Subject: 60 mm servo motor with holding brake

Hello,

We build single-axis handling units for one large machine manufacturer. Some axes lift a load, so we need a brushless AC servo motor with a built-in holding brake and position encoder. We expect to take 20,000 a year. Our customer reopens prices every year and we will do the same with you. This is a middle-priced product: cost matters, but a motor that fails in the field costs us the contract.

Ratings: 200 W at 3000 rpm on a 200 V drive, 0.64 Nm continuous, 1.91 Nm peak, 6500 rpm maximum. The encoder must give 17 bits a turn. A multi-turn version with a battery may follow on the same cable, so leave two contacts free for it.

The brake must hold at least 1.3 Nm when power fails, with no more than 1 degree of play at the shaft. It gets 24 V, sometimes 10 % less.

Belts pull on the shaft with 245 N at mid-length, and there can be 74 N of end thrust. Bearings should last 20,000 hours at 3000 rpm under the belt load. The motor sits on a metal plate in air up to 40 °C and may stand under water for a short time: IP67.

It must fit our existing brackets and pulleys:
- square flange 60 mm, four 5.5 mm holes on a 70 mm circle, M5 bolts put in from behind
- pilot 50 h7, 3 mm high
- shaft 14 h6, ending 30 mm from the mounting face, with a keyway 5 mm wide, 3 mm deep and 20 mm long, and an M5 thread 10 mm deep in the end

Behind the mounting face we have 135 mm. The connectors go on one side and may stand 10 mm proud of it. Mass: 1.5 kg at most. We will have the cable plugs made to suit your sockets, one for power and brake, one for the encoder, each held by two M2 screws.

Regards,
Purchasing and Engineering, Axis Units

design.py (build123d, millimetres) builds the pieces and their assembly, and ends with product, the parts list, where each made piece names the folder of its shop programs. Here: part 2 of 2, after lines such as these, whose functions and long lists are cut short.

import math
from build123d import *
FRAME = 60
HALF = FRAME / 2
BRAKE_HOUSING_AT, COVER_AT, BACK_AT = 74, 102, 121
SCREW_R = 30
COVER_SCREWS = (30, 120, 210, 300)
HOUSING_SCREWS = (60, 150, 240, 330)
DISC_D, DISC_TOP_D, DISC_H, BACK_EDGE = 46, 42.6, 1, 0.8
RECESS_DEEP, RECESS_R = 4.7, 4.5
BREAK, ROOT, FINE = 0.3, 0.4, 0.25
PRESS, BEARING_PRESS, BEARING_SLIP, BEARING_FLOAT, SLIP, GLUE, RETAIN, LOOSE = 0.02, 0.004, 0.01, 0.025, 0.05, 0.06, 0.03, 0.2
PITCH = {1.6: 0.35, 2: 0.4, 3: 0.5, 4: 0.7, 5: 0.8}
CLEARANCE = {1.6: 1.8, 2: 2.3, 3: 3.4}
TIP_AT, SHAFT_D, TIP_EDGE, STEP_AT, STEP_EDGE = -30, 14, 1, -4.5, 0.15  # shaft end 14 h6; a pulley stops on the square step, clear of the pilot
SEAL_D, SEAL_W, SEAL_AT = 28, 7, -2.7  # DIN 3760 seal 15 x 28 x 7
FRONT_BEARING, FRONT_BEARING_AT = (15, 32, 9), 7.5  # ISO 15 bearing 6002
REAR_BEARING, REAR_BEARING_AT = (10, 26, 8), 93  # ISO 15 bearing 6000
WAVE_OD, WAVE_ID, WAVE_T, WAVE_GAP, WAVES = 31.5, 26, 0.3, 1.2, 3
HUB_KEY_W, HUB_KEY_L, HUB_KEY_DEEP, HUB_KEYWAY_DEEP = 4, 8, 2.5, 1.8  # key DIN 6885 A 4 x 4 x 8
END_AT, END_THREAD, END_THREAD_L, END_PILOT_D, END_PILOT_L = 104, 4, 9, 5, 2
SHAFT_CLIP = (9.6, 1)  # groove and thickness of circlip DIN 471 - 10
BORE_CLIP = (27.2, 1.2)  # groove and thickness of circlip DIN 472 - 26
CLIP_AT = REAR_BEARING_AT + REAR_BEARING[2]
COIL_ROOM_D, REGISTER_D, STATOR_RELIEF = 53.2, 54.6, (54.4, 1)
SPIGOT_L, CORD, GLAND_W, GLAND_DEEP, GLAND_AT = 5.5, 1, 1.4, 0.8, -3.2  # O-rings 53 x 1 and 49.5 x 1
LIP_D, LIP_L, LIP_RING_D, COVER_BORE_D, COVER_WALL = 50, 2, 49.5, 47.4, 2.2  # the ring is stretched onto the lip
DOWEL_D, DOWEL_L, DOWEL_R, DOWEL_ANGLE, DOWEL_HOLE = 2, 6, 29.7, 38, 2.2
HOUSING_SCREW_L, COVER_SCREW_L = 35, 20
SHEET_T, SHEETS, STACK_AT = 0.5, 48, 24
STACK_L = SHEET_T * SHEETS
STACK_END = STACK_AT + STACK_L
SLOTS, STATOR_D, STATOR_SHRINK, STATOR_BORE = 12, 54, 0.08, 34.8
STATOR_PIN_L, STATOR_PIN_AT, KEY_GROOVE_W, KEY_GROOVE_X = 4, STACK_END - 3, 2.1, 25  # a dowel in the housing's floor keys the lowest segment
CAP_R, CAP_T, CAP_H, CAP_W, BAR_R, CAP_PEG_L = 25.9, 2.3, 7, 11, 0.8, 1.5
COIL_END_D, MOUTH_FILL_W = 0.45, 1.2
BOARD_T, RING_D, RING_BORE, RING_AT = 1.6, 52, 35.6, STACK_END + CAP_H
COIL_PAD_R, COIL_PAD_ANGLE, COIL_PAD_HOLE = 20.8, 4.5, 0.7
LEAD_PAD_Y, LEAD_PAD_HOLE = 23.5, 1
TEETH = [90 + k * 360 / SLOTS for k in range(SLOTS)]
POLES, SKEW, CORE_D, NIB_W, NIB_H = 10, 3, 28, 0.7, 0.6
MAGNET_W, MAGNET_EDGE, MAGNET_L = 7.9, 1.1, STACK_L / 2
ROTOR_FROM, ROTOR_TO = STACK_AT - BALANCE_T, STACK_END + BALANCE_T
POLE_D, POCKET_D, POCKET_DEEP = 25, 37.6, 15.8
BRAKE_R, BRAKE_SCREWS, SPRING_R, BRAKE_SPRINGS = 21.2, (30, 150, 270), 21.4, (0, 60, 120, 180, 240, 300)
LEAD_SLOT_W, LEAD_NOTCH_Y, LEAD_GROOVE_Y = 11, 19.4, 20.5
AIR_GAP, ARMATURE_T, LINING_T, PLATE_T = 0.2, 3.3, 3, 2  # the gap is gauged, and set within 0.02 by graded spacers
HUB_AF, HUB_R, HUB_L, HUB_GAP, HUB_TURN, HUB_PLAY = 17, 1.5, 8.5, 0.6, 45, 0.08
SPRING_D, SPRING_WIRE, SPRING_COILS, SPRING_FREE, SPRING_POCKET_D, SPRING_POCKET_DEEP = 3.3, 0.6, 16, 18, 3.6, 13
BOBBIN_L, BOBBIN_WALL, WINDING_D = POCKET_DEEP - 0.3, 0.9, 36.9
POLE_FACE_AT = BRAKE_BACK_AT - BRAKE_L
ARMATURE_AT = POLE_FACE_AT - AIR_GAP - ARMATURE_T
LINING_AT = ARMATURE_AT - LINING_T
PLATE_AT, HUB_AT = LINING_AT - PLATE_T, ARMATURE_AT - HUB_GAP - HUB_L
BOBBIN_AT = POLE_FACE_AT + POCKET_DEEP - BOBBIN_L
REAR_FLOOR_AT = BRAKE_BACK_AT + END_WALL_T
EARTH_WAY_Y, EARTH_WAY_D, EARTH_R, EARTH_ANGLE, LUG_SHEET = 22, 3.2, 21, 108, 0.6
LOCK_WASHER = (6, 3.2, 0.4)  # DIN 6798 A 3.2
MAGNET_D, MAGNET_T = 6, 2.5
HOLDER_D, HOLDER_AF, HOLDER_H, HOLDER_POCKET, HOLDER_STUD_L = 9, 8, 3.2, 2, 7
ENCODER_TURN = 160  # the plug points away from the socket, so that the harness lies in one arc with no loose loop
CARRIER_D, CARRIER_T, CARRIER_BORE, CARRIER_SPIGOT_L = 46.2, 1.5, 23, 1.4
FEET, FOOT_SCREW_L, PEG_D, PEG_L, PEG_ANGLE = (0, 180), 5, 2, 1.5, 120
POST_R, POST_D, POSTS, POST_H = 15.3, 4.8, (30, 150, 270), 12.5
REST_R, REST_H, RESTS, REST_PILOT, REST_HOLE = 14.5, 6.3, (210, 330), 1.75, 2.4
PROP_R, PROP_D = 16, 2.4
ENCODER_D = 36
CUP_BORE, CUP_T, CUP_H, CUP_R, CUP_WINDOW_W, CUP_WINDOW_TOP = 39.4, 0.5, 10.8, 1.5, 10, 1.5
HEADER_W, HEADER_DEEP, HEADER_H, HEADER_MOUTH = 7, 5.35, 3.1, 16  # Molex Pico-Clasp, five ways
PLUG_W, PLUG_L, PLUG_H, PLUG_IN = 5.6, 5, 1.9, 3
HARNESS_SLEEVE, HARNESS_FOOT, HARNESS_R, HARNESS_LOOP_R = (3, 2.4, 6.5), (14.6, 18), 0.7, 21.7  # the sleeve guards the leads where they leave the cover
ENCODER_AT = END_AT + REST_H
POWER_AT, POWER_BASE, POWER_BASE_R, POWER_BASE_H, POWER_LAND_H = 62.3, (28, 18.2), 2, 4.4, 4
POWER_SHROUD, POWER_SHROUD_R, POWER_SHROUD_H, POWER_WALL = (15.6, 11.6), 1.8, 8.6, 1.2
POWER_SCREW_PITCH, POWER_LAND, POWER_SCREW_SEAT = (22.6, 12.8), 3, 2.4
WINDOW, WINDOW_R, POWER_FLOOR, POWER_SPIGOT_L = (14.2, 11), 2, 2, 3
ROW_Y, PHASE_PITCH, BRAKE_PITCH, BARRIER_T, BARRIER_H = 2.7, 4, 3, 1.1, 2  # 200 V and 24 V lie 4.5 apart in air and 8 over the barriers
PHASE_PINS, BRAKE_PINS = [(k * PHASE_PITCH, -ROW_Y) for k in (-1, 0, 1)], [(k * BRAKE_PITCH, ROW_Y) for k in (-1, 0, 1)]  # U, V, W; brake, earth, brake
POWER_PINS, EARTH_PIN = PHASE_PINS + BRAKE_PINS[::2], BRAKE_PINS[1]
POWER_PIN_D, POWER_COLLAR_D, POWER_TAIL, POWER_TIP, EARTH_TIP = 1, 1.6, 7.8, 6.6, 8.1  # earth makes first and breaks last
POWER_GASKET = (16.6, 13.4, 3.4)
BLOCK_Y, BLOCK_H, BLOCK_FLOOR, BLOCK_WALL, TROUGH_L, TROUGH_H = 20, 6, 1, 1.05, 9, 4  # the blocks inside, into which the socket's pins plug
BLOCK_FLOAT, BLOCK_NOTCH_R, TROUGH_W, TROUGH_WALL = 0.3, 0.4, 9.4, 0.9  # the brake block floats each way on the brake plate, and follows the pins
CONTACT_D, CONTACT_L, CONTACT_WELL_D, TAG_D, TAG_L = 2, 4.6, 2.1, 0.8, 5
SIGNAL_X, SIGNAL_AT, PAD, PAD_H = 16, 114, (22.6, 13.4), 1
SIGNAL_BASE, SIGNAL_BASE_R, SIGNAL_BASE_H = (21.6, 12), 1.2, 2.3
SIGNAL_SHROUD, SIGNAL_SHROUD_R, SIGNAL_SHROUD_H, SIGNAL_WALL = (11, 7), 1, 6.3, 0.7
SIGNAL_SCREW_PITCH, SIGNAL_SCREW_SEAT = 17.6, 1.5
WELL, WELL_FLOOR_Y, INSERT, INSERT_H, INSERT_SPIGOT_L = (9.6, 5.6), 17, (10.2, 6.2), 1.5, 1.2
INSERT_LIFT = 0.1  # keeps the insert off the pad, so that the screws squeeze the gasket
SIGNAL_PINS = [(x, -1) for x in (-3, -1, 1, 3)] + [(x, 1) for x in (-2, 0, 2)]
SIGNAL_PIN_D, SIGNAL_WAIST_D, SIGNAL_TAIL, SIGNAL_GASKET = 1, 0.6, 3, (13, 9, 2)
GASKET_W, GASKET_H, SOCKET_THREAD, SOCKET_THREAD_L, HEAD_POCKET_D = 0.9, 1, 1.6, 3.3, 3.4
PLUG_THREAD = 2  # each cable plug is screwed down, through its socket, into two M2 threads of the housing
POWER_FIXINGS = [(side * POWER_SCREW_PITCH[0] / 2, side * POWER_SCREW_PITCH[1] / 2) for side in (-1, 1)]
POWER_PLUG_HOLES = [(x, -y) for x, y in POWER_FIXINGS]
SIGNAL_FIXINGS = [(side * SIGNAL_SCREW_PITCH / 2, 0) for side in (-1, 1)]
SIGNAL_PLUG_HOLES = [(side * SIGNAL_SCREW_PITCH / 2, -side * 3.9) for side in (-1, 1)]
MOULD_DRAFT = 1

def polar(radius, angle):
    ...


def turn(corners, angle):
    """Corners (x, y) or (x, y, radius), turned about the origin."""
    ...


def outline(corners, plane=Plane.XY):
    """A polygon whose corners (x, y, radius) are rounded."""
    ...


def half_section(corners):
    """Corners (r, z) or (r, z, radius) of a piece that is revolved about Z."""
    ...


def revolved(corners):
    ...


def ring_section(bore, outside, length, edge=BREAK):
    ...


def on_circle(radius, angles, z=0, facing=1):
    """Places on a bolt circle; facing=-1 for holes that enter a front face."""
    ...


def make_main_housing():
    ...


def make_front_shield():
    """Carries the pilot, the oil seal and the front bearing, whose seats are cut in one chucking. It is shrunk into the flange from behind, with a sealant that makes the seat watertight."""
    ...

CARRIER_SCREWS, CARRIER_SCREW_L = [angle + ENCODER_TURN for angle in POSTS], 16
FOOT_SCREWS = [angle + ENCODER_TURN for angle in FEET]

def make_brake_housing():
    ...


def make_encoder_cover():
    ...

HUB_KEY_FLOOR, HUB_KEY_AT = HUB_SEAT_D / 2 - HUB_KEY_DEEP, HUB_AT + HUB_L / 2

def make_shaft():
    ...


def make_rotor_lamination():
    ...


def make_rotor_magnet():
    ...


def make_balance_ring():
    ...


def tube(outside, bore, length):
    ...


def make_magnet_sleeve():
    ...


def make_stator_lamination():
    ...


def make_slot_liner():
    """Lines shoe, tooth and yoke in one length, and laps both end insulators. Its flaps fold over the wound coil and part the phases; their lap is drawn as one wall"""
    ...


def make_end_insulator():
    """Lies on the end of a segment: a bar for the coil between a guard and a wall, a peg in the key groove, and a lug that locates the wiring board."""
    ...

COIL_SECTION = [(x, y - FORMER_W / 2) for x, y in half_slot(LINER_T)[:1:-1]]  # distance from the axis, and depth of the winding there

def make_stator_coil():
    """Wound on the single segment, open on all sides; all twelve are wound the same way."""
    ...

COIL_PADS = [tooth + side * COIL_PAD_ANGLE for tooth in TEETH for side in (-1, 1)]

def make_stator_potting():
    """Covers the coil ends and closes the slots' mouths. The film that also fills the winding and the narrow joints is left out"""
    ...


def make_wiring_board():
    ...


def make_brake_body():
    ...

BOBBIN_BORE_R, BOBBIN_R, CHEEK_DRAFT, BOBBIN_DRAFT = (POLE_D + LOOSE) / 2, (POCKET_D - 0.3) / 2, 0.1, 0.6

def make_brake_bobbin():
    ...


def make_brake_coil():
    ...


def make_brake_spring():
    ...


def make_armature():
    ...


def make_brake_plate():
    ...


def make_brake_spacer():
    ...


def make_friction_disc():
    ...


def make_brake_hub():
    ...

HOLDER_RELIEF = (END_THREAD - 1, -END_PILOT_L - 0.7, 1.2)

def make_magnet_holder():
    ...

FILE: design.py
def make_encoder_carrier():
    """Centred in the bearing's bore, clocked by a peg and held by two screws of its own. The board lies on the short posts, the shield on the tall ones; the rim keeps the harness out of the cover's joint."""
    upright = (Align.CENTER, Align.CENTER, Align.MIN)
    spigot = (REAR_BEARING[1] - SLIP) / 2
    with BuildPart() as carrier:
        revolve(half_section([(CARRIER_BORE / 2, -CARRIER_SPIGOT_L), (spigot - BREAK, -CARRIER_SPIGOT_L), (spigot, BREAK - CARRIER_SPIGOT_L), (spigot, 0), (CARRIER_D / 2, 0),
                              (CARRIER_D / 2 - 0.05, CARRIER_T), (CARRIER_BORE / 2 + 0.1, CARRIER_T)]), Axis.Z)
        with Locations(on_circle(POST_R, POSTS)):
            Cone(POST_D / 2 + 0.12, POST_D / 2, POST_H, align=upright)
            Cone(CLEARANCE[2] / 2 + 0.12, CLEARANCE[2] / 2, POST_H, align=upright, mode=Mode.SUBTRACT)
        with Locations(on_circle(REST_R, RESTS)):
            Cone(POST_D / 2, POST_D / 2 - 0.1, REST_H, align=upright)
            Cone(REST_PILOT / 2 - 0.03, REST_PILOT / 2 + 0.03, REST_H, align=upright, mode=Mode.SUBTRACT)
        with Locations((0, PROP_R)):
            Cone(PROP_D / 2, PROP_D / 2 - 0.1, REST_H, align=upright)
        with Locations(on_circle(POST_R, FEET)):
            Hole(CLEARANCE[2] / 2)
        with Locations(on_circle(POST_R, [PEG_ANGLE], 0, -1)):
            Cylinder((PEG_D - SLIP) / 2, PEG_L, align=upright)
        chamfer(carrier.edges().group_by(Axis.Z)[0], BREAK)
    return carrier.part


def encoder_board_face():
    with BuildSketch() as face:
        Circle(ENCODER_D / 2)
        with PolarLocations(POST_R + POST_D / 2, len(POSTS), POSTS[0]):
            SlotCenterToCenter(POST_D, POST_D + 0.3, mode=Mode.SUBTRACT)
    return face.sketch


def make_encoder_board():
    with BuildPart() as board:
        extrude(encoder_board_face(), BOARD_T)
        with Locations(on_circle(REST_R, RESTS)):
            Hole(REST_HOLE / 2)
    return board.part


def shield_cup():
    """The bottom's inside lies on z = 0, and the wall hangs down."""
    inside = CUP_BORE / 2
    with BuildPart() as cup:
        revolve(half_section([(0, 0), (inside, 0, CUP_R), (inside, -CUP_H), (inside + CUP_T, -CUP_H), (inside + CUP_T, CUP_T, CUP_R + CUP_T), (0, CUP_T)]), Axis.Z)
    return cup.part


CUP_WINDOW = [(CUP_WINDOW_W / 2, -CUP_H - 1), (CUP_WINDOW_W / 2, -CUP_WINDOW_TOP, 1), (-CUP_WINDOW_W / 2, -CUP_WINDOW_TOP, 1), (-CUP_WINDOW_W / 2, -CUP_H - 1)]


def make_encoder_shield():
    with BuildPart() as shield:
        add(shield_cup())
        extrude(outline(CUP_WINDOW, Plane.XZ), CUP_BORE, dir=(0, 1, 0), mode=Mode.SUBTRACT)
        with Locations(on_circle(POST_R, POSTS)):
            Hole(CLEARANCE[2] / 2)
    return shield.part


# ================================================================ sockets: Z is up, and the underside lies on z = 0
def gasket_face(size, width):
    long, wide, radius = size
    with BuildSketch() as face:
        RectangleRounded(long + width, wide + width, radius + width / 2)
        RectangleRounded(long - width, wide - width, radius - width / 2, mode=Mode.SUBTRACT)
    return face.sketch


def make_power_socket():
    mouth = [size - 2 * POWER_WALL for size in POWER_SHROUD]
    with BuildPart() as socket:
        with BuildSketch():
            RectangleRounded(*POWER_BASE, POWER_BASE_R)
        extrude(amount=POWER_BASE_H, taper=MOULD_DRAFT)
        with BuildSketch(Plane.XY.offset(POWER_LAND_H)), GridLocations(*(pitch + POWER_LAND for pitch in POWER_SCREW_PITCH), 2, 2):
            RectangleRounded(3 * POWER_LAND, 3 * POWER_LAND, 2)
        extrude(amount=1, mode=Mode.SUBTRACT)
        with BuildSketch(Plane.XY.offset(POWER_LAND_H)):
            RectangleRounded(*POWER_SHROUD, POWER_SHROUD_R)
        extrude(amount=POWER_SHROUD_H - POWER_LAND_H, taper=MOULD_DRAFT)
        with BuildSketch(Plane.XY.offset(POWER_SHROUD_H)):
            RectangleRounded(*mouth, 0.8)
        extrude(amount=POWER_FLOOR - POWER_SHROUD_H, taper=MOULD_DRAFT, mode=Mode.SUBTRACT)
        with BuildSketch(Plane.XY.offset(POWER_FLOOR)):  # barriers round the phases, which also key the plug
            Rectangle(mouth[0], BARRIER_T)
            with GridLocations(PHASE_PITCH, 1, 2, 1):
                Rectangle(BARRIER_T, mouth[1] / 2, align=(Align.CENTER, Align.MAX))
        extrude(amount=BARRIER_H)
        with BuildSketch():  # the spigot lines the window, and parts the two rows
            RectangleRounded(WINDOW[0] - 0.8, WINDOW[1] - 0.8, WINDOW_R)
            RectangleRounded(WINDOW[0] - 2.6, WINDOW[1] - 2.6, WINDOW_R - 0.9, mode=Mode.SUBTRACT)
            Rectangle(WINDOW[0] - 2, BARRIER_T)
        extrude(amount=-POWER_SPIGOT_L)
        extrude(gasket_face(POWER_GASKET, GLAND_W), GLAND_DEEP, mode=Mode.SUBTRACT)
        with BuildSketch(), GridLocations(POWER_SCREW_PITCH[0], 1, 2, 1):  # cored out from below
            RectangleRounded(2.4, 7, 0.8)
        extrude(amount=2.6, taper=MOULD_DRAFT, mode=Mode.SUBTRACT)
        for thread, places in ((SOCKET_THREAD, POWER_FIXINGS), (PLUG_THREAD, POWER_PLUG_HOLES)):
            with Locations((0, 0, POWER_LAND_H)), Locations(places):
                CounterBoreHole(CLEARANCE[thread] / 2, HEAD_POCKET_D / 2, POWER_LAND_H - POWER_SCREW_SEAT)
        with Locations(PHASE_PINS + BRAKE_PINS):  # the pins are moulded in
            add(make_power_pin(), mode=Mode.SUBTRACT)
    return socket.part


BLOCK_DEEP, TAG_H = CONTACT_WELL_D + 2 * BLOCK_WALL, LEAD_PAD_Y - BLOCK_Y
PHASE_BLOCK_W, BRAKE_BLOCK_W = 2 * PHASE_PITCH + BLOCK_DEEP, 2 * BRAKE_PITCH + BLOCK_DEEP
PHASE_ROW_AT, BRAKE_ROW_AT = POWER_AT - ROW_Y, POWER_AT + ROW_Y


def contact_block(pitch, side):
    """Three wells in a row, each with a slot to one side for its contact's tag."""
    with BuildPart() as block:
        with BuildSketch():
            Rectangle(2 * pitch + BLOCK_DEEP, BLOCK_DEEP)
        extrude(amount=BLOCK_H, taper=MOULD_DRAFT)
        with Locations((0, 0, BLOCK_H)), GridLocations(pitch, 1, 3, 1):
            Hole(CONTACT_WELL_D / 2, BLOCK_H - BLOCK_FLOOR)
        with BuildSketch(Plane.XY.offset(BLOCK_H)), Locations((0, side * BLOCK_DEEP / 2)), GridLocations(pitch, 1, 3, 1):
            Rectangle(TAG_D + LOOSE, BLOCK_DEEP)
        extrude(amount=TAG_H - TAG_D / 2 - SLIP - BLOCK_H, mode=Mode.SUBTRACT)
    return block.part


def make_phase_block():
    """Stands clear of the wiring board on the tags of its contacts, which slide in the board's holes until they are soldered."""
    return contact_block(PHASE_PITCH, -1)


def make_brake_block():
    """Floats in the notch of the brake plate, between lips and under the housing's spigot. Its trough carries the three leads over the friction disc and through the armature."""
    plate_y, lip = PLATE_AT + PLATE_T / 2 - BRAKE_ROW_AT, 0.9
    with BuildPart() as block:
        with BuildSketch(), Locations((0, BLOCK_DEEP / 2 - 0.5)):
            Rectangle(TROUGH_W, TROUGH_L - BLOCK_DEEP / 2 + 0.5, align=(Align.CENTER, Align.MIN))
        extrude(amount=TROUGH_H, taper=MOULD_DRAFT)
        with BuildSketch(Plane.XY.offset(TROUGH_H)):
            Rectangle(TROUGH_W - 2 * TROUGH_WALL, 2 * TROUGH_L, align=(Align.CENTER, Align.MIN))
        extrude(amount=BLOCK_FLOOR - TROUGH_H, taper=MOULD_DRAFT, mode=Mode.SUBTRACT)
        add(contact_block(BRAKE_PITCH, 1))
        with BuildSketch(), Locations((0, plate_y)), GridLocations(BRAKE_BLOCK_W + 1, PLATE_T + 2 * BLOCK_FLOAT + lip, 2, 2):
            Rectangle(3, lip)
        extrude(amount=2.5)
    return block.part


def make_encoder_socket():
    with BuildPart() as socket:
        with BuildSketch():
            RectangleRounded(*SIGNAL_BASE, SIGNAL_BASE_R)
        extrude(amount=SIGNAL_BASE_H, taper=MOULD_DRAFT + 1)
        with BuildSketch(Plane.XY.offset(SIGNAL_BASE_H)):
            RectangleRounded(*(size + 0.2 for size in SIGNAL_SHROUD), SIGNAL_SHROUD_R)
        extrude(amount=SIGNAL_SHROUD_H - SIGNAL_BASE_H, taper=MOULD_DRAFT + 0.5)
        with BuildSketch(Plane.XY.offset(SIGNAL_SHROUD_H)):
            RectangleRounded(*(size - 2 * SIGNAL_WALL for size in SIGNAL_SHROUD), 0.6)
        extrude(amount=INSERT_H - SIGNAL_SHROUD_H, taper=MOULD_DRAFT + 1.5, mode=Mode.SUBTRACT)
        with BuildSketch():  # the insert's seat
            RectangleRounded(*INSERT, 1)
        extrude(amount=INSERT_H + INSERT_LIFT, mode=Mode.SUBTRACT)
        extrude(gasket_face(SIGNAL_GASKET, GLAND_W), GLAND_DEEP, mode=Mode.SUBTRACT)
        with BuildSketch(Plane.XY.offset(SIGNAL_SCREW_SEAT)), GridLocations(SIGNAL_SCREW_PITCH + HEAD_POCKET_D, 1, 2, 1):
            SlotCenterToCenter(HEAD_POCKET_D, HEAD_POCKET_D)
        extrude(amount=SIGNAL_BASE_H - SIGNAL_SCREW_SEAT, mode=Mode.SUBTRACT)
        for thread, places in ((SOCKET_THREAD, SIGNAL_FIXINGS), (PLUG_THREAD, SIGNAL_PLUG_HOLES)):
            with Locations(places):
                Hole(CLEARANCE[thread] / 2)
    return socket.part


def make_socket_insert():
    """Holds the encoder pins; their pattern of four and three keys the plug."""
    with BuildPart() as insert:
        with BuildSketch():
            RectangleRounded(*(size - LOOSE for size in INSERT), 1)
        extrude(amount=INSERT_H)
        with BuildSketch():
            RectangleRounded(*(size - 2 * LOOSE for size in WELL), 1)
        extrude(amount=-INSERT_SPIGOT_L, taper=2)
        with Locations(SIGNAL_PINS):  # the pins are moulded in
            add(make_encoder_pin(), mode=Mode.SUBTRACT)
    return insert.part


def make_power_gasket():
    with BuildPart() as gasket:
        extrude(gasket_face(POWER_GASKET, GASKET_W), GASKET_H)
    return gasket.part


def make_encoder_gasket():
    with BuildPart() as gasket:
        extrude(gasket_face(SIGNAL_GASKET, GASKET_W), GASKET_H)
    return gasket.part


# ================================================================ bought parts
def bearing_rings(size):
    bore, outside, width = size
    split, ball = bore + 0.32 * (outside - bore), 0.27 * (outside - bore)
    with BuildPart() as inner:
        revolve(ring_section(bore, split, width), Axis.Z)
        with Locations((0, 0, width / 2)):
            Torus((bore + outside) / 4, ball / 2 + 0.01, mode=Mode.SUBTRACT)
    with BuildPart() as outer:  # with the balls and shields
        revolve(ring_section(split + 0.6, outside, width), Axis.Z)
        with Locations((0, 0, width / 2)):
            Torus((bore + outside) / 4, ball / 2)
    return inner.part, outer.part


def make_oil_seal():
    """The closed side looks outward; the lip presses on the shaft, and the rubber rim in its seat."""
    r, big = FRONT_BEARING[0] / 2, SEAL_D / 2 + 0.1
    return revolved([(r + 0.15, 0), (big - BREAK, 0), (big, BREAK), (big, SEAL_W - 0.6), (big - 0.4, SEAL_W), (big - 1.4, SEAL_W), (big - 1.4, 1.6), (r + 1.8, 1.6), (r + 1.8, 3.6),
                     (r + 2.3, 5.6), (r + 0.7, 5.6), (r - 0.15, 4.6), (r + 0.8, 2.4), (r + 0.15, 0.8)])


def make_wave_washer():
    """Drawn 0.1 into what it presses on, at each side; 2.4 high when free."""
    swing, steps = (WAVE_GAP + 0.2 - WAVE_T) / 2, 12 * WAVES
    rims = [Edge.make_spline([Vector(*polar(d / 2, 360 * k / steps), swing * (1 + math.cos(2 * math.pi * WAVES * k / steps))) for k in range(steps)], periodic=True) for d in (WAVE_ID, WAVE_OD)]
    with BuildPart() as washer:
        add(Solid.extrude(Face.make_surface_from_curves(*rims), (0, 0, WAVE_T)))
    return washer.part


def circlip(bore, outside, thickness, eye_r, eye_d):
    with BuildPart() as clip:
        with BuildSketch():
            Circle(outside / 2)
            Circle(bore / 2, mode=Mode.SUBTRACT)
            eyes = [(side * (eye_d / 2 + 1), -eye_r) for side in (-1, 1)]
            with Locations(eyes):
                Circle(eye_d / 2)
            with Locations((0, -outside / 2)):
                Rectangle(2.4, outside / 2, mode=Mode.SUBTRACT)
            with Locations(eyes):
                Circle(eye_d / 5, mode=Mode.SUBTRACT)
        extrude(amount=thickness)
    return clip.part


def make_hub_key():
    with BuildPart() as key:
        with BuildSketch(Plane.YZ):
            SlotOverall(HUB_KEY_L, HUB_KEY_W, rotation=90)
        extrude(amount=HUB_KEY_W)
        chamfer(key.edges().filter_by(Plane.YZ), FINE)
    return key.part


def dowel(length):
    r = DOWEL_D / 2
    return revolved([(0, 0), (r - 0.2, 0), (r, 0.2), (r, length - 0.2), (r - 0.2, length), (0, length)])


def o_ring(bore):
    with BuildPart() as ring:
        Torus((bore + CORD) / 2, CORD / 2)
    return ring.part


def cap_screw(d, length):
    head, key = {1.6: (3, 1.5), 2: (3.8, 1.5), 3: (5.5, 2.5)}[d]
    with BuildPart() as screw:
        revolve(half_section([(0, -length), (0.38 * d, -length), (d / 2, 0.12 * d - length), (d / 2, 0), (head / 2, 0), (head / 2, 0.9 * d), (head / 2 - 0.1 * d, d), (0, d)]), Axis.Z)
        with BuildSketch(Plane.XY.offset(d)):
            RegularPolygon(key / 2, 6, major_radius=False)
        extrude(amount=-0.55 * d, mode=Mode.SUBTRACT)
    return screw.part


def button_screw(d, length):
    head, high, key = 5.7, 1.65, 2
    with BuildPart() as screw:
        revolve(half_section([(0, -length), (0.38 * d, -length), (d / 2, 0.12 * d - length), (d / 2, 0), (head / 2, 0), (head / 2, high - 0.3, 1), (1.3, high), (0, high)]), Axis.Z)
        with BuildSketch(Plane.XY.offset(high)):
            RegularPolygon(key / 2, 6, major_radius=False)
        extrude(amount=-1, mode=Mode.SUBTRACT)
    return screw.part


def pan_screw(d, length, head, high, point=0.12):
    with BuildPart() as screw:
        revolve(half_section([(0, -length), (0.38 * d if point < 0.5 else 0.2, -length), (d / 2, point * d - length), (d / 2, 0), (head / 2, 0), (head / 2, 0.85 * high, 0.45 * high), (0.25 * head, high), (0, high)]), Axis.Z)
        with BuildSketch(Plane.XY.offset(high)), PolarLocations(0, 2, 0, 180):
            Rectangle(0.5 * head, 0.12 * head)
        extrude(amount=-0.6 * high, mode=Mode.SUBTRACT)
    return screw.part


def make_power_pin(tip=POWER_TIP):
    """Its collar lies inside the socket's floor, and holds it both ways. The tail is a second pin, which plugs into a contact block."""
    r, collar, middle = POWER_PIN_D / 2, POWER_COLLAR_D / 2, POWER_FLOOR / 2
    return revolved([(0, -POWER_TAIL), (r / 2, -POWER_TAIL), (r, 0.6 - POWER_TAIL), (r, middle - 0.2), (collar, middle - 0.2), (collar, middle + 0.2), (r, middle + 0.2), (r, tip - 0.6), (r / 2, tip), (0, tip)])


def make_encoder_pin():
    """Its waist lies inside the insert, and holds it both ways. The tail is a solder cup."""
    r, waist, tip = SIGNAL_PIN_D / 2, SIGNAL_WAIST_D / 2, SIGNAL_SHROUD_H - 1
    return revolved([(0, -SIGNAL_TAIL), (r, -SIGNAL_TAIL), (r, -0.3), (waist, -0.3), (waist, 0.6), (r, 0.6), (r, INSERT_H), (r / 2, INSERT_H), (r / 2, tip - 0.3), (r / 4, tip), (0, tip)])


def make_socket_contact():
    """A sprung barrel with a funnel, and a solder tag toward +Y."""
    r, grip = CONTACT_D / 2, (POWER_PIN_D - PRESS) / 2
    with BuildPart() as contact:
        revolve(half_section([(0, 0), (r, 0), (r, CONTACT_L), (r - 0.1, CONTACT_L), (grip, CONTACT_L - 0.7), (grip, 0.5), (0, 0.5)]), Axis.Z)
        with BuildSketch(Plane.XZ.offset(-TAG_L)), Locations((0, TAG_H - BLOCK_FLOOR)):
            Circle(TAG_D / 2)
        extrude(amount=TAG_L - (r + grip) / 2)
    return contact.part


def make_earth_lug():
    """A flag terminal whose barrel reaches down into the lead's hole."""
    x, y = polar(EARTH_R, EARTH_ANGLE)
    barrel = (-x, EARTH_WAY_Y - y)
    with BuildPart() as lug:
        with BuildSketch():
            Circle(2.7)
            SlotCenterPoint((barrel[0] / 2, barrel[1] / 2), barrel, 2.6)
            Circle(1.6, mode=Mode.SUBTRACT)
        extrude(amount=LUG_SHEET)
        with BuildSketch(), Locations(barrel):
            Circle(1.2)
        extrude(amount=-4)
    return lug.part


def make_encoder_header():
    """Its mouth lies on y = 0 and looks toward +Y."""
    with BuildPart() as header:
        Box(HEADER_W, HEADER_DEEP, HEADER_H, align=(Align.CENTER, Align.MAX, Align.MIN))
        with Locations((0, 0, HEADER_H / 2)):
            Box(PLUG_W, PLUG_IN, PLUG_H, align=(Align.CENTER, Align.MAX, Align.CENTER), mode=Mode.SUBTRACT)
    return header.part


def make_encoder_plug():
    with BuildPart() as plug:
        Box(PLUG_W + 2 * PRESS, PLUG_IN, PLUG_H, align=(Align.CENTER, Align.MAX, Align.CENTER))
        Box(HEADER_W, PLUG_L - PLUG_IN, HEADER_H - 0.3, align=(Align.CENTER, Align.MIN, Align.CENTER))
    return plug.part


# ================================================================ the motor
MOTOR = Plane(origin=(0, 0, HALF), x_dir=(-1, 0, 0), z_dir=(0, 1, 0)).location
OVER = Rot(180, 0, 0)
POWER = Pos(0, POWER_AT, FRAME)
SIGNAL = Pos(-SIGNAL_X, SIGNAL_AT, FRAME + PAD_H)
PHASE_BLOCK, BRAKE_BLOCK = Pos(0, PHASE_ROW_AT, HALF + BLOCK_Y), Pos(0, BRAKE_ROW_AT, HALF + BLOCK_Y)


def at(station, angle=0, radius=0):
    """The place of a piece on the motor's axis, or at a radius from it."""
    return MOTOR * Rot(0, 0, angle) * Pos(radius, 0, station)


def point(x, y, station):
    """A point of the motor, in the product's frame."""
    return [-x, station, HALF + y]


def way(x, y, z):
    return [-x, z, y]


def copies(name, count, first=1):
    return [f"{name}-{k}" for k in range(first, first + count)]


if __name__ == "__main__":
    stator_lamination, rotor_lamination = make_stator_lamination(), make_rotor_lamination()
    end_insulator, stator_coil = make_end_insulator(), make_stator_coil()
    rotor_magnet, balance_ring = make_rotor_magnet(), make_balance_ring()
    brake_spring, brake_spacer = make_brake_spring(), make_brake_spacer()
    front_inner, front_outer = bearing_rings(FRONT_BEARING)
    rear_inner, rear_outer = bearing_rings(REAR_BEARING)
    housing_screw, cover_screw, brake_screw = cap_screw(3, HOUSING_SCREW_L), cap_screw(3, COVER_SCREW_L), cap_screw(3, 10)
    plate_screw, carrier_screw, board_screw = button_screw(3, 16), cap_screw(2, CARRIER_SCREW_L), pan_screw(2.2, 6.5, 4.2, 1.8, 0.8)
    power_screw, signal_screw = cap_screw(SOCKET_THREAD, 5), pan_screw(SOCKET_THREAD, 4, 3.2, 1.3)
    power_pin, signal_pin, socket_contact, slot_liner = make_power_pin(), make_encoder_pin(), make_socket_contact(), make_slot_liner()
    foot_screw = cap_screw(2, FOOT_SCREW_L)
    encoder_magnet = revolved([(0, 0), (MAGNET_D / 2 - 0.15, 0), (MAGNET_D / 2, 0.2), (MAGNET_D / 2, MAGNET_T - 0.2), (MAGNET_D / 2 - 0.15, MAGNET_T), (0, MAGNET_T)])
    ROW = SHEETS // 2
    HEADER = at(ENCODER_AT + BOARD_T, ENCODER_TURN) * Pos(0, HEADER_MOUTH, 0)

    assembly = Compound(children=[
        at(0) * make_main_housing(),  # Main housing-1
        at(0) * make_front_shield(),  # Front shield-1
        at(BRAKE_HOUSING_AT) * make_brake_housing(),  # Brake housing-1
        at(COVER_AT) * make_encoder_cover(),  # Encoder cover-1
        at(BRAKE_HOUSING_AT + GLAND_AT + GLAND_W / 2) * o_ring(REGISTER_D - 2 * GLAND_DEEP),  # Housing O-ring-1
        at(COVER_AT - GLAND_DEEP / 2) * o_ring(LIP_RING_D),  # Cover O-ring-1
        at(BRAKE_HOUSING_AT - DOWEL_L / 2, DOWEL_ANGLE, DOWEL_R) * dowel(DOWEL_L),  # Dowel-1
        Pos(0, STATOR_PIN_AT, 0) * dowel(STATOR_PIN_L),  # Stator pin-1
        *[at(COVER_AT, angle, SCREW_R) * housing_screw for angle in HOUSING_SCREWS],  # Housing screw
        *[at(BACK_AT - RECESS_DEEP, angle, SCREW_R) * cover_screw for angle in COVER_SCREWS],  # Cover screw
        at(SEAL_AT) * make_oil_seal(),  # Oil seal-1
        at(FRONT_BEARING_AT - WAVE_GAP - 0.1) * make_wave_washer(),  # Wave washer-1
        at(FRONT_BEARING_AT) * front_outer,  # Front bearing outer ring-1
        at(FRONT_BEARING_AT) * front_inner,  # Front bearing inner ring-1
        at(REAR_BEARING_AT) * rear_outer,  # Rear bearing outer ring-1
        at(REAR_BEARING_AT) * rear_inner,  # Rear bearing inner ring-1
        at(CLIP_AT) * circlip(22.4, BORE_CLIP[0], BORE_CLIP[1], 10.6, 3.8),  # Bore circlip-1
        at(CLIP_AT) * circlip(SHAFT_CLIP[0], 12.8, SHAFT_CLIP[1], 6, 2.6),  # Shaft circlip-1
        at(0) * make_shaft(),  # Shaft-1
        *[at(station) * balance_ring for station in (ROTOR_FROM, STACK_END)],  # Balance ring
        *[at(STACK_AT + k * SHEET_T) * rotor_lamination for k in range(ROW)],  # Rotor lamination
        *[at(STACK_AT + (k + 1) * SHEET_T) * OVER * rotor_lamination for k in range(ROW, SHEETS)],  # Rotor lamination
        *[at(STACK_AT + row * MAGNET_L, (0.5 - row) * SKEW + k * 360 / POLES) * rotor_magnet for row in (0, 1) for k in range(POLES)],  # Rotor magnet
        at(ROTOR_FROM) * make_magnet_sleeve(),  # Magnet sleeve-1
        *[at(STACK_AT + k * SHEET_T, tooth) * stator_lamination for tooth in TEETH for k in range(SHEETS)],  # Stator lamination
        *[place * end_insulator for tooth in TEETH for place in (at(STACK_AT, tooth) * OVER, at(STACK_END, tooth))],  # End insulator
        *[at(STACK_AT + STACK_L / 2, tooth) * side * slot_liner for tooth in TEETH for side in (Rot(), OVER)],  # Slot liner
        *[at(STACK_AT + STACK_L / 2, tooth) * stator_coil for tooth in TEETH],  # Stator coil
        at(STACK_AT + STACK_L / 2) * make_stator_potting(),  # Stator potting-1
        at(RING_AT) * make_wiring_board(),  # Wiring board-1
        PHASE_BLOCK * make_phase_block(),  # Phase block-1
        BRAKE_BLOCK * make_brake_block(),  # Brake block-1
        *[PHASE_BLOCK * Pos(x, 0, BLOCK_FLOOR) * Rot(0, 0, 180) * socket_contact for x, _ in PHASE_PINS],  # Socket contact
        *[BRAKE_BLOCK * Pos(x, 0, BLOCK_FLOOR) * socket_contact for x, _ in BRAKE_PINS],  # Socket contact
        at(POLE_FACE_AT) * make_brake_body(),  # Brake body-1
        at(BOBBIN_AT) * make_brake_bobbin(),  # Brake bobbin-1
        at(BOBBIN_AT + BOBBIN_WALL + CHEEK_DRAFT) * make_brake_coil(),  # Brake coil-1
        *[at(POLE_FACE_AT - AIR_GAP, angle, SPRING_R) * brake_spring for angle in BRAKE_SPRINGS],  # Brake spring
        *[at(LINING_AT, angle, BRAKE_R) * brake_spacer for angle in BRAKE_SCREWS],  # Brake spacer
        at(ARMATURE_AT) * make_armature(),  # Armature-1
        at(LINING_AT, HUB_TURN) * make_friction_disc(),  # Friction disc-1
        at(PLATE_AT) * make_brake_plate(),  # Brake plate-1
        at(HUB_AT) * make_brake_hub(),  # Brake hub-1
        at(HUB_KEY_AT, 0, HUB_KEY_FLOOR) * make_hub_key(),  # Hub key-1
        *[at(PLATE_AT, angle, BRAKE_R) * OVER * plate_screw for angle in BRAKE_SCREWS],  # Plate screw
        *[at(REAR_FLOOR_AT, angle, BRAKE_R) * brake_screw for angle in BRAKE_SCREWS],  # Brake screw
        at(REAR_FLOOR_AT) * Pos(*polar(EARTH_R, EARTH_ANGLE)) * make_earth_lug(),  # Earth lug-1

        at(REAR_FLOOR_AT + LUG_SHEET, EARTH_ANGLE, EARTH_R) * tube(*LOCK_WASHER),  # Earth washer-1
        at(REAR_FLOOR_AT + LUG_SHEET + LOCK_WASHER[2], EARTH_ANGLE, EARTH_R) * pan_screw(3, 5, 5.6, 2.4),  # Earth screw-1
        at(END_AT) * make_magnet_holder(),  # Magnet holder-1
        at(END_AT + HOLDER_H - HOLDER_POCKET) * encoder_magnet,  # Encoder magnet-1
        at(END_AT, ENCODER_TURN) * make_encoder_carrier(),  # Encoder carrier-1
        *[at(END_AT + CARRIER_T, angle, POST_R) * foot_screw for angle in FOOT_SCREWS],  # Carrier foot screw
        at(ENCODER_AT, ENCODER_TURN) * make_encoder_board(),  # Encoder board-1
        HEADER * make_encoder_header(),  # Encoder header-1
        HEADER * Pos(0, 0, HEADER_H / 2) * make_encoder_plug(),  # Encoder plug-1
        Pos(point(*HARNESS_FOOT, SIGNAL_AT)) * tube(*HARNESS_SLEEVE),  # Harness sleeve-1
        *[at(ENCODER_AT + BOARD_T, angle + ENCODER_TURN, REST_R) * board_screw for angle in RESTS],  # Board screw
        at(END_AT + POST_H, ENCODER_TURN) * make_encoder_shield(),  # Encoder shield-1
        *[at(END_AT + POST_H + CUP_T, angle, POST_R) * carrier_screw for angle in CARRIER_SCREWS],  # Carrier screw
        POWER * make_power_socket(),  # Power socket-1
        POWER * Pos(0, 0, GLAND_DEEP - GASKET_H) * make_power_gasket(),  # Power gasket-1
        *[POWER * Pos(x, y, 0) * power_pin for x, y in POWER_PINS],  # Power pin
        POWER * Pos(*EARTH_PIN) * make_power_pin(EARTH_TIP),  # Earth pin-1
        *[POWER * Pos(x, y, POWER_SCREW_SEAT) * power_screw for x, y in POWER_FIXINGS],  # Power socket screw
        SIGNAL * make_encoder_socket(),  # Encoder socket-1
        SIGNAL * Pos(0, 0, INSERT_LIFT) * make_socket_insert(),  # Socket insert-1
        SIGNAL * Pos(0, 0, GLAND_DEEP - GASKET_H) * make_encoder_gasket(),  # Encoder gasket-1
        *[SIGNAL * Pos(x, y, INSERT_LIFT) * signal_pin for x, y in SIGNAL_PINS],  # Encoder pin
        *[SIGNAL * Pos(x, y, SIGNAL_SCREW_SEAT) * signal_screw for x, y in SIGNAL_FIXINGS],  # Encoder socket screw
    ])

    BACKWARD, FORWARD, UP, DOWN = [0, 1, 0], [0, -1, 0], [0, 0, 1], [0, 0, -1]
    SEGMENTS, ROTOR_SHEETS = [copies("Stator lamination", SHEETS, 1 + k * SHEETS) for k in range(SLOTS)], copies("Rotor lamination", SHEETS)
    CAPS, LINERS = ([copies(name, 2, 1 + 2 * k) for k in range(SLOTS)] for name in ("End insulator", "Slot liner"))
    PHASE_CONTACTS, BRAKE_CONTACTS = copies("Socket contact", 3), copies("Socket contact", 3, 4)
    SOCKET_PINS, INSERT_PINS = [*copies("Power pin", len(POWER_PINS)), "Earth pin-1"], copies("Encoder pin", len(SIGNAL_PINS))
    MAGNETS, COILS = copies("Rotor magnet", 2 * POLES), copies("Stator coil", SLOTS)
    BLACK = "#303032 paint"

    def made(folder, material, finish, **more):
        return {"folder": folder, "material": material, "finish": finish, **more}

    def put(names, side, travel):
        return {"put": [names] if isinstance(names, str) else names, "from": side, "travel": travel}

    def wire(d, finish, *points):
        return {"d": d, "finish": finish, "through": [["frame", *p] for p in points]}

    def wound_segment(k):
        sheets, (front, rear) = SEGMENTS[k], CAPS[k]
        return {"group": f"segment {k + 1}", "steps": [
            {"put": sheets[:1]}, *[put(sheet, BACKWARD, 5) for sheet in sheets[1:]],
            put(front, FORWARD, 10), put(rear, BACKWARD, 10),
            *[put(liner, way(*polar(1, TEETH[k] + side), 0), 10) for liner, side in zip(LINERS[k], (90, -90))],
            {"put": [COILS[k]], "in_place": "wound"}]}

    # Rails; all come from the drive, which also holds the fuses, the overload trip, the stop circuit, and the brake's relay and suppressor:
    #   U, V, W   200 V three-phase PWM, 1.6 A rated, 5 A peak: power pins 1 to 3, contacts in the phase block, wiring board, twelve coils in star
    #   brake     24 V DC, 0.5 A: power pins 4 and 5, contacts in the brake block, leads of 0.14 mm2, brake coil; without current the springs close the brake
    #   earth     earth pin, contact in the brake block, lead of 0.35 mm2, lug on the earth screw
    #   encoder   5 V DC, 0.1 A, ground, RS-485 A and B and the shield: five encoder pins, flat harness of 5 x 0.08 mm2, plug, encoder board;
    #             this type is single-turn, and the two pins that the multi-turn type has for its battery stay free
    coil_top = STACK_END + CAP_T + COIL_SECTION[0][1]
    coil_ends = [wire(COIL_END_D, "copper", (point(*polar(COIL_PAD_R, angle), coil_top), BACKWARD), (point(*polar(COIL_PAD_R, angle), RING_AT + BOARD_T), BACKWARD)) for angle in COIL_PADS]

    def on_arc(radius, angle, station, sense):
        return point(*polar(radius, angle), station), way(*polar(sense, angle + 90), 0)

    def from_tag(x):
        return point(x, LEAD_PAD_Y, BRAKE_ROW_AT + TAG_L), BACKWARD

    brake_leads = [wire(0.8, f"{colour} plastic", from_tag(x), (point(x, 22, POLE_FACE_AT + 4), BACKWARD), (point(x, math.sqrt((WINDING_D / 2) ** 2 - x**2) - 0.2, POLE_FACE_AT + 8), DOWN))
                   for (x, _), colour in zip(BRAKE_PINS[::2], ("red", "white"))]
    earth_lead = wire(1.2, "green-yellow plastic", from_tag(0), (point(0, LEAD_GROOVE_Y, POLE_FACE_AT + 8), BACKWARD),  # the bow is slack for the block's float
                      *((point(0, EARTH_WAY_Y, station), BACKWARD) for station in (POLE_FACE_AT + POCKET_DEEP, REAR_FLOOR_AT - 3.5)))
    plug_angle = 90 + ENCODER_TURN
    out = way(*polar(1, plug_angle), 0)

    def encoder_lead(way_in_plug, angle_in_sleeve, pin, colour):
        """Lies in an arc round the shield; drawn straight, it lets the cover stand 25 off for plugging."""
        [mouth] = turn([(way_in_plug, HEADER_MOUTH + PLUG_L - PLUG_IN)], ENCODER_TURN)
        level, (across, along), (x, y) = ENCODER_AT + BOARD_T + HEADER_H / 2, polar(HARNESS_R, angle_in_sleeve), SIGNAL_PINS[pin]
        loop = [on_arc(HARNESS_LOOP_R, angle, level - 0.65 * (way_in_plug + 2), 1) for angle in (plug_angle + 12 - 3 * way_in_plug, 300, 330, 360)]
        sleeve = [(point(HARNESS_FOOT[0] + across, HARNESS_FOOT[1] + height, SIGNAL_AT + along), UP) for height in (0, HARNESS_SLEEVE[2])]
        return wire(0.6, f"{colour} plastic", (point(*mouth, level), out), *loop, on_arc(HARNESS_LOOP_R, 35, SIGNAL_AT + along, 1), *sleeve,
                    (point(SIGNAL_X - x, HALF + PAD_H + INSERT_LIFT - SIGNAL_TAIL, SIGNAL_AT + y), UP))

    encoder_leads = [encoder_lead(*lead) for lead in ((2, -18, 1, "red"), (1, 54, 5, "black"), (0, 270, 2, "blue"), (-1, 126, 6, "white"), (-2, 198, 3, "grey"))]

    product = {
        "name": "60 mm flange AC servo motor, 200 W, with holding brake",
        "yearly": 20000,
        "pieces": {
            "Main housing": made("main_housing", "aluminium A380", BLACK),
            "Front shield": made("front_shield", "aluminium A380", "aluminium"),
            "Brake housing": made("brake_housing", "aluminium A380", BLACK),
            "Encoder cover": made("encoder_cover", "aluminium A380", BLACK),
            "Shaft": made("shaft", "steel C45", "bright steel", threads=[{"male": False, "d": END_THREAD, "pitch": PITCH[END_THREAD], "from": [0, 0, END_AT - END_PILOT_L], "to": [0, 0, END_AT - END_THREAD_L]}]),
            "Balance ring": made("balance_ring", "aluminium 6061-T6", "aluminium"),
            "Rotor lamination": made("rotor_lamination", "electrical steel M400-50A", "steel"),
            "Magnet sleeve": made("magnet_sleeve", "stainless steel 304", "stainless steel"),
            "Stator lamination": made("stator_lamination", "electrical steel M400-50A", "steel"),
            "End insulator": made("end_insulator", "PA6-GF30 V0", "#e6dfc8 plastic"),
            "Phase block": made("phase_block", "PBT-GF30 V0", "black plastic"),
            "Brake block": made("brake_block", "PBT-GF30 V0", "black plastic"),
            "Wiring board": made("wiring_board", "FR4", "green plastic"),
            "Brake body": made("brake_body", "sintered steel", "steel"),  # a carbon-free, soft magnetic grade
            "Brake bobbin": made("brake_bobbin", "PA6-GF30 V0", "#e6dfc8 plastic"),
            "Brake spring": made("brake_spring", "spring steel", "steel"),
            "Brake spacer": made("brake_spacer", "stainless steel 303", "stainless steel"),  # non-magnetic, like its screw, so that no flux passes round the air gap
            "Armature": made("armature", "steel DC01", "nickel"),
            "Friction disc": made("friction_disc", "bakelite", "#5a4630 plastic"),
            "Brake plate": made("brake_plate", "steel DC01", "nickel"),
            "Brake hub": made("brake_hub", "sintered steel", "steel"),
            "Magnet holder": made("magnet_holder", "brass C360", "brass", threads=[{"male": True, "d": END_THREAD, "pitch": PITCH[END_THREAD], "from": [0, 0, HOLDER_RELIEF[1]], "to": [0, 0, -HOLDER_STUD_L]}]),
            "Encoder carrier": made("encoder_carrier", "PBT-GF30", "black plastic"),
            "Encoder board": made("encoder_board", "FR4", "green plastic"),
            "Encoder shield": made("encoder_shield", "steel DC01", "zinc steel"),
            "Power socket": made("power_socket", "PBT-GF30 V0", "#38383a plastic"),
            "Power gasket": made("power_gasket", "rubber NBR", "black rubber"),
            "Encoder socket": made("encoder_socket", "zinc", "#77777b paint"),
            "Socket insert": made("socket_insert", "PBT-GF30", "black plastic"),
            "Encoder gasket": made("encoder_gasket", "rubber NBR", "black rubber"),
            "Stator coil": {"bought": "enamelled copper wire 0.4 mm, class F, 70 turns, 0.71 ohm", "material": "copper", "finish": "copper", "grams": 5.8},
            "Slot liner": {"bought": "creased aramid slot paper 0.2 mm, class H", "material": "card", "finish": "#eadfb8 plastic", "grams": 0.08},
            "Stator potting": {"bought": "epoxy potting resin, class F", "finish": "#8a5a20 plastic", "grams": 6},
            "Brake coil": {"bought": "enamelled copper wire 0.224 mm, class F, 1100 turns in layers, 48 ohm, coil 24 V 12 W", "material": "copper", "finish": "copper", "grams": 39},
            "Rotor magnet": {"bought": "arc magnet NdFeB N48SH 7.9 x 12 x 2.7, nickel-plated", "finish": "nickel", "grams": 1.6},
            "Encoder magnet": {"bought": "MAGNET 6x2.5"},  # magnetised across its diameter
            "Front bearing outer ring": {"bought": "BEARING 6002", "grams": 21},  # 6002-2Z, 32 g
            "Front bearing inner ring": {"bought": "BEARING 6002", "grams": 11},
            "Rear bearing outer ring": {"bought": "BEARING 6000", "grams": 14},  # 6000-2Z, 20 g
            "Rear bearing inner ring": {"bought": "BEARING 6000", "grams": 6},
            "Oil seal": {"bought": "radial shaft seal DIN 3760 AS 15 x 28 x 7, FKM", "material": "rubber FKM", "finish": "black rubber", "grams": 5},
            "Wave washer": {"bought": "wave spring washer 31.5 x 26 x 0.3 for bearing 6002", "material": "spring steel", "finish": "blackened steel", "flexible": True, "grams": 0.6},
            "Bore circlip": {"bought": "circlip DIN 472 26 x 1.2", "material": "spring steel", "finish": "blackened steel", "flexible": True, "grams": 1.6},
            "Shaft circlip": {"bought": "circlip DIN 471 10 x 1", "material": "spring steel", "finish": "blackened steel", "flexible": True, "grams": 0.4},
            "Housing O-ring": {"bought": "ORING 53x1", "material": "rubber NBR"},
            "Cover O-ring": {"bought": "ORING 49.5x1", "material": "rubber NBR"},
            "Dowel": {"bought": "ISO2338 2x6"},
            "Stator pin": {"bought": "ISO2338 2x4"},
            "Hub key": {"bought": "parallel key DIN 6885 A 4 x 4 x 8", "material": "steel C45", "finish": "steel", "grams": 0.9},
            # All machine screws but the earth screw go in with thread locker.
            "Housing screw": {"bought": "ISO4762 M3x35", "finish": "blackened steel"},
            "Cover screw": {"bought": "ISO4762 M3x20", "finish": "blackened steel"},
            "Brake screw": {"bought": "ISO4762 M3x10"},
            "Plate screw": {"bought": "ISO7380 M3x16", "material": "stainless steel 304", "finish": "stainless steel"},  # A2-70
            "Earth screw": {"bought": "ISO7045 M3x5"},
            "Earth washer": {"bought": "serrated lock washer DIN 6798 A 3.2", "material": "spring steel", "finish": "zinc steel", "grams": 0.05},
            "Carrier screw": {"bought": "ISO4762 M2x16"},
            "Carrier foot screw": {"bought": "ISO4762 M2x5"},
            "Board screw": {"bought": "TAPPING 2.2x6.5"},
            "Power socket screw": {"bought": "ISO4762 M1.6x5", "finish": "blackened steel"},
            "Encoder socket screw": {"bought": "ISO7045 M1.6x4"},
            "Earth lug": {"bought": "flag ring terminal M3, 0.35 mm2, tinned copper", "material": "copper", "finish": "tin", "grams": 0.3},
            "Power pin": {"bought": "double-ended pin contact 1 x 14.4, 250 V 7 A, gold-plated", "material": "brass", "finish": "gold", "grams": 0.1},
            "Earth pin": {"bought": "double-ended pin contact 1 x 15.9, 250 V 7 A, gold-plated", "material": "brass", "finish": "gold", "grams": 0.1},
            "Socket contact": {"bought": "socket contact for 1 mm pins with solder tag, 250 V 7 A, gold-plated", "material": "phosphor bronze", "finish": "gold", "grams": 0.1},
            "Encoder pin": {"bought": "solder-cup pin contact 0.5 mm, 1 A, gold-plated", "material": "brass", "finish": "gold", "grams": 0.04},
            "Encoder header": {"bought": "Molex Pico-Clasp 202396-0507 header, 5 ways, 1 A, 105 C", "material": "PA6", "finish": "white plastic", "grams": 0.1},
            "Harness sleeve": {"bought": "silicone cable sleeve 2.4 x 0.3", "material": "silicone", "finish": "black rubber", "grams": 0.02},
            "Encoder plug": {"bought": "Molex Pico-Clasp 501330-0500 keyed plug, 5 ways, 1 A, 105 C", "material": "PA6", "finish": "white plastic", "grams": 0.1},
        },
        "bodies": {
            "frame": ["Main housing-1"],
            "rotor": ["Shaft-1", *copies("Balance ring", 2), *ROTOR_SHEETS, *MAGNETS, "Magnet sleeve-1", "Front bearing inner ring-1", "Rear bearing inner ring-1", "Shaft circlip-1",
                      "Hub key-1", "Brake hub-1", "Magnet holder-1", "Encoder magnet-1",
                      "Friction disc-1"],  # the disc also floats along the hub, by the air gap
            "armature": ["Armature-1"],
        },
        "joins": [
            ["Front shield-1", "Main housing-1", "press"],
            ["Oil seal-1", "Front shield-1", "press"],
            ["Dowel-1", "Brake housing-1", "press"],
            ["Stator pin-1", "Main housing-1", "press"],  # with sealant
            *[[name, "Shaft-1", "press"] for name in ("Front bearing inner ring-1", "Rear bearing inner ring-1")],
            *[[name, "Shaft-1", "glue"] for name in ("Brake hub-1", "Magnet holder-1", *copies("Balance ring", 2))],  # retaining compound
            *[[a, b, "glue"] for sheets in (*SEGMENTS, ROTOR_SHEETS) for a, b in zip(sheets, sheets[1:])],  # the sheet's bonding varnish, baked in the stack
            [SEGMENTS[0][ROW], "Main housing-1", "press"],
            *[[sheet, "Shaft-1", "glue"] for sheet in ROTOR_SHEETS],
            *[[magnet, ROTOR_SHEETS[k // POLES * ROW + ROW // 2], "glue"] for k, magnet in enumerate(MAGNETS)],
            *[["Magnet sleeve-1", ring, "glue"] for ring in copies("Balance ring", 2)],
            *[[cap, sheet, "glue"] for caps, sheets in zip(CAPS, SEGMENTS) for cap, sheet in zip(caps, (sheets[0], sheets[-1]))],  # by the potting resin
            *[[liner, coil, "glue"] for liners, coil in zip(LINERS, COILS) for liner in liners],
            *[["Stator potting-1", coil, "glue"] for coil in COILS],
            *[["Wiring board-1", rear, "glue"] for _, rear in CAPS],
            *[[contact, "Wiring board-1", "solder"] for contact in PHASE_CONTACTS],
            *[[contact, block, "glue"] for contacts, block in ((PHASE_CONTACTS, "Phase block-1"), (BRAKE_CONTACTS, "Brake block-1")) for contact in contacts],
            ["Brake bobbin-1", "Brake body-1", "glue"],
            ["Brake coil-1", "Brake bobbin-1", "glue"],
            ["Encoder magnet-1", "Magnet holder-1", "glue"],
            ["Encoder header-1", "Encoder board-1", "solder"],
            ["Encoder plug-1", "Encoder header-1", "press"],  # a friction lock, pulled by hand
            ["Socket insert-1", "Encoder socket-1", "glue"],  # potted, which seals it
            *[["Power socket-1", pin, "overmould"] for pin in SOCKET_PINS],
            *[["Socket insert-1", pin, "overmould"] for pin in INSERT_PINS],
        ],
        "joints": [
            {"name": "shaft", "type": "hinge", "on": "frame", "moves": "rotor", "at": point(0, 0, 0), "axis": FORWARD, "after": {"brake": AIR_GAP}},
            {"name": "brake", "type": "slide", "on": "frame", "moves": "armature", "at": point(0, 0, ARMATURE_AT), "axis": BACKWARD, "range": [0, AIR_GAP]},
        ],
        "stops": [
            {"joint": "brake", "at": 0, "between": ["Armature-1", "Friction disc-1"]},
            {"joint": "brake", "at": AIR_GAP, "between": ["Armature-1", "Brake body-1"]},
        ],
        "springs": [{"copy": name, "from": ["frame", point(*polar(SPRING_R, angle), POLE_FACE_AT + SPRING_POCKET_DEEP)], "to": ["armature", point(*polar(SPRING_R, angle), POLE_FACE_AT - AIR_GAP)]}
                    for name, angle in zip(copies("Brake spring", len(BRAKE_SPRINGS)), BRAKE_SPRINGS)],
        # Brake: the springs press with 121 N and hold 1.66 Nm. Hot and at 21.6 V the coil pulls with 200 N, and still lets go when wear has opened the gap to 0.3.
        "drives": [{"joint": "shaft", "by": ["Stator coil-1", "Rotor magnet-1"], "rated": 0.64, "peak": 1.91, "speed": 6500 * 6, "brake": True}],
        "tools": [{"on": "Shaft-1", "at": point(0, 0, TIP_AT / 2), "payload_kg": 25}],
        "carries": [{"on": ["Shaft-1"], "newtons": 245}, {"on": ["Shaft-1"], "newtons": 74, "way": BACKWARD}],
        "cables": [*coil_ends, *brake_leads, earth_lead, *encoder_leads],
        "order": [
            {"put": ["Main housing-1"]},
            put("Front shield-1", BACKWARD, 85),
            put("Stator pin-1", DOWN, 10),
            *[wound_segment(k) for k in range(SLOTS)],
            {"group": "phase block", "steps": [{"put": ["Phase block-1"]}, put(PHASE_CONTACTS, UP, 10)]},
            {"group": "stator", "steps": [
                {"put": ["@segment 1"]},
                *[put(f"@segment {k + 1}", BACKWARD, 45) for k in range(1, SLOTS)],
                put("Wiring board-1", BACKWARD, 15),
                put("@phase block", BACKWARD, 10),  # soldered on three gauge pins, in a nest that takes the stack by its front face and its key groove
                {"put": ["Stator potting-1"], "in_place": "poured"},
            ]},
            put("@stator", BACKWARD, 65),
            put("Wave washer-1", BACKWARD, 75),
            {"group": "rotor", "steps": [
                {"put": ["Shaft-1"]},
                put("Balance ring-1", BACKWARD, 90),
                *[put(sheet, BACKWARD, 85) for sheet in ROTOR_SHEETS[:ROW]],
                put(MAGNETS[:POLES], BACKWARD, 85),
                *[put(sheet, BACKWARD, 75) for sheet in ROTOR_SHEETS[ROW:]],
                put(MAGNETS[POLES:], BACKWARD, 75),
                put("Balance ring-2", BACKWARD, 65),
                put("Magnet sleeve-1", BACKWARD, 90),
                put(["Front bearing inner ring-1", "Front bearing outer ring-1"], FORWARD, 55),
                put("Hub key-1", way(1, 0, 0), 10),
                put("Brake hub-1", BACKWARD, 50),
            ]},
            {"group": "brake", "steps": [
                {"put": ["Brake body-1"]},
                {"group": "brake winding", "steps": [{"put": ["Brake bobbin-1"]}, {"put": ["Brake coil-1"], "in_place": "wound"}]},
                put("@brake winding", FORWARD, 20),
                put(copies("Brake spring", len(BRAKE_SPRINGS)), FORWARD, 20),
                put(copies("Brake spacer", 3), FORWARD, 15),
                put("Armature-1", FORWARD, 15),
                put("Friction disc-1", FORWARD, 15),
                put("Brake plate-1", FORWARD, 15),
                put(copies("Plate screw", 3), FORWARD, 25),  # a square mandrel keeps the disc central until the springs clamp it
                put("Brake block-1", UP, 10),
                put(BRAKE_CONTACTS, UP, 10),
            ]},
            {"group": "rear end", "steps": [
                {"put": ["Brake housing-1"]},
                put("Dowel-1", FORWARD, 15),
                put("Housing O-ring-1", FORWARD, 15),
                put("@brake", FORWARD, 30),
                put(copies("Brake screw", 3), BACKWARD, 25),
                put("Earth lug-1", BACKWARD, 20),
                {"group": "earth screw", "steps": [{"put": ["Earth screw-1"]}, put("Earth washer-1", FORWARD, 8)]},
                put("@earth screw", BACKWARD, 20),
            ]},
            {"group": "rotor unit", "steps": [
                {"put": ["@rotor"]},
                put("@rear end", BACKWARD, 50),  # on the bench, with the hub in view: the shaft is turned until the square enters the disc
                put(["Rear bearing inner ring-1", "Rear bearing outer ring-1"], BACKWARD, 20),
                put("Bore circlip-1", BACKWARD, 10),
                put("Shaft circlip-1", BACKWARD, 10),
            ]},
            put("@rotor unit", BACKWARD, 110),  # guided between centres, against the magnets' pull
            put(copies("Housing screw", 4), BACKWARD, 45),
            {"group": "power socket", "steps": [{"put": SOCKET_PINS}, put("Power socket-1", UP, 15), put("Power gasket-1", DOWN, 10)]},
            put("@power socket", UP, 15),  # plugs into both blocks
            put(copies("Power socket screw", 2), UP, 15),
            put("Oil seal-1", FORWARD, 40),
            put("Magnet holder-1", BACKWARD, 15),
            put("Encoder magnet-1", BACKWARD, 10),
            put("Encoder carrier-1", BACKWARD, 15),
            put(copies("Carrier foot screw", 2), BACKWARD, 15),
            {"group": "encoder", "steps": [{"put": ["Encoder board-1"]}, put("Encoder header-1", BACKWARD, 10)]},
            put("@encoder", BACKWARD, 15),
            put(copies("Board screw", 2), BACKWARD, 15),
            put("Encoder shield-1", BACKWARD, 20),
            put(copies("Carrier screw", 3), BACKWARD, 25),
            {"group": "insert", "steps": [{"put": INSERT_PINS}, put("Socket insert-1", UP, 10)]},
            {"group": "encoder socket", "steps": [{"put": ["Encoder socket-1"]}, put("@insert", DOWN, 12), put("Encoder gasket-1", DOWN, 10)]},
            {"group": "cover", "steps": [{"put": ["Encoder cover-1"]}, put("Harness sleeve-1", UP, 20), put("@encoder socket", UP, 15), put(copies("Encoder socket screw", 2), UP, 15), put("Cover O-ring-1", FORWARD, 10)]},
            put("Encoder plug-1", out, 10),  # through the shield's window, while the other arm holds the cover
            put("@cover", BACKWARD, 25),
            put(copies("Cover screw", 4), BACKWARD, 30),
        ],
        "show": [
            {"move": {"brake": AIR_GAP}, "seconds": 0.4},
            {"move": {"shaft": 90}, "seconds": 0.7},
            {"move": {"shaft": -90}, "seconds": 1},
            {"move": {"shaft": 1080}, "seconds": 2.2},
            {"move": {"shaft": 720}, "seconds": 1.3},
            {"move": {"brake": 0}, "seconds": 0.4},
        ],
        "stands": False,
        "mounted": ["Main housing-1"],
        "spec": {
            "size": [FRAME, BACK_AT + DISC_H - TIP_AT, 68.8],
            "grams": 1150,
            "volts": 200, "watts": 200, "ip": 67,
            "mates": [["Main housing-1", "PCD 70"], ["Shaft-1", "M5"], ["Main housing-1", "M2"], ["Encoder cover-1", "M2"]],
            "loads": [{"on": "Shaft-1", "newtons": 245, "way": DOWN, "at": point(0, 0, TIP_AT / 2)}, {"on": "Shaft-1", "newtons": 74, "way": BACKWARD, "at": point(0, 0, TIP_AT)},
                      {"joint": "shaft", "newton_metres": 1.91}],
        },
    }
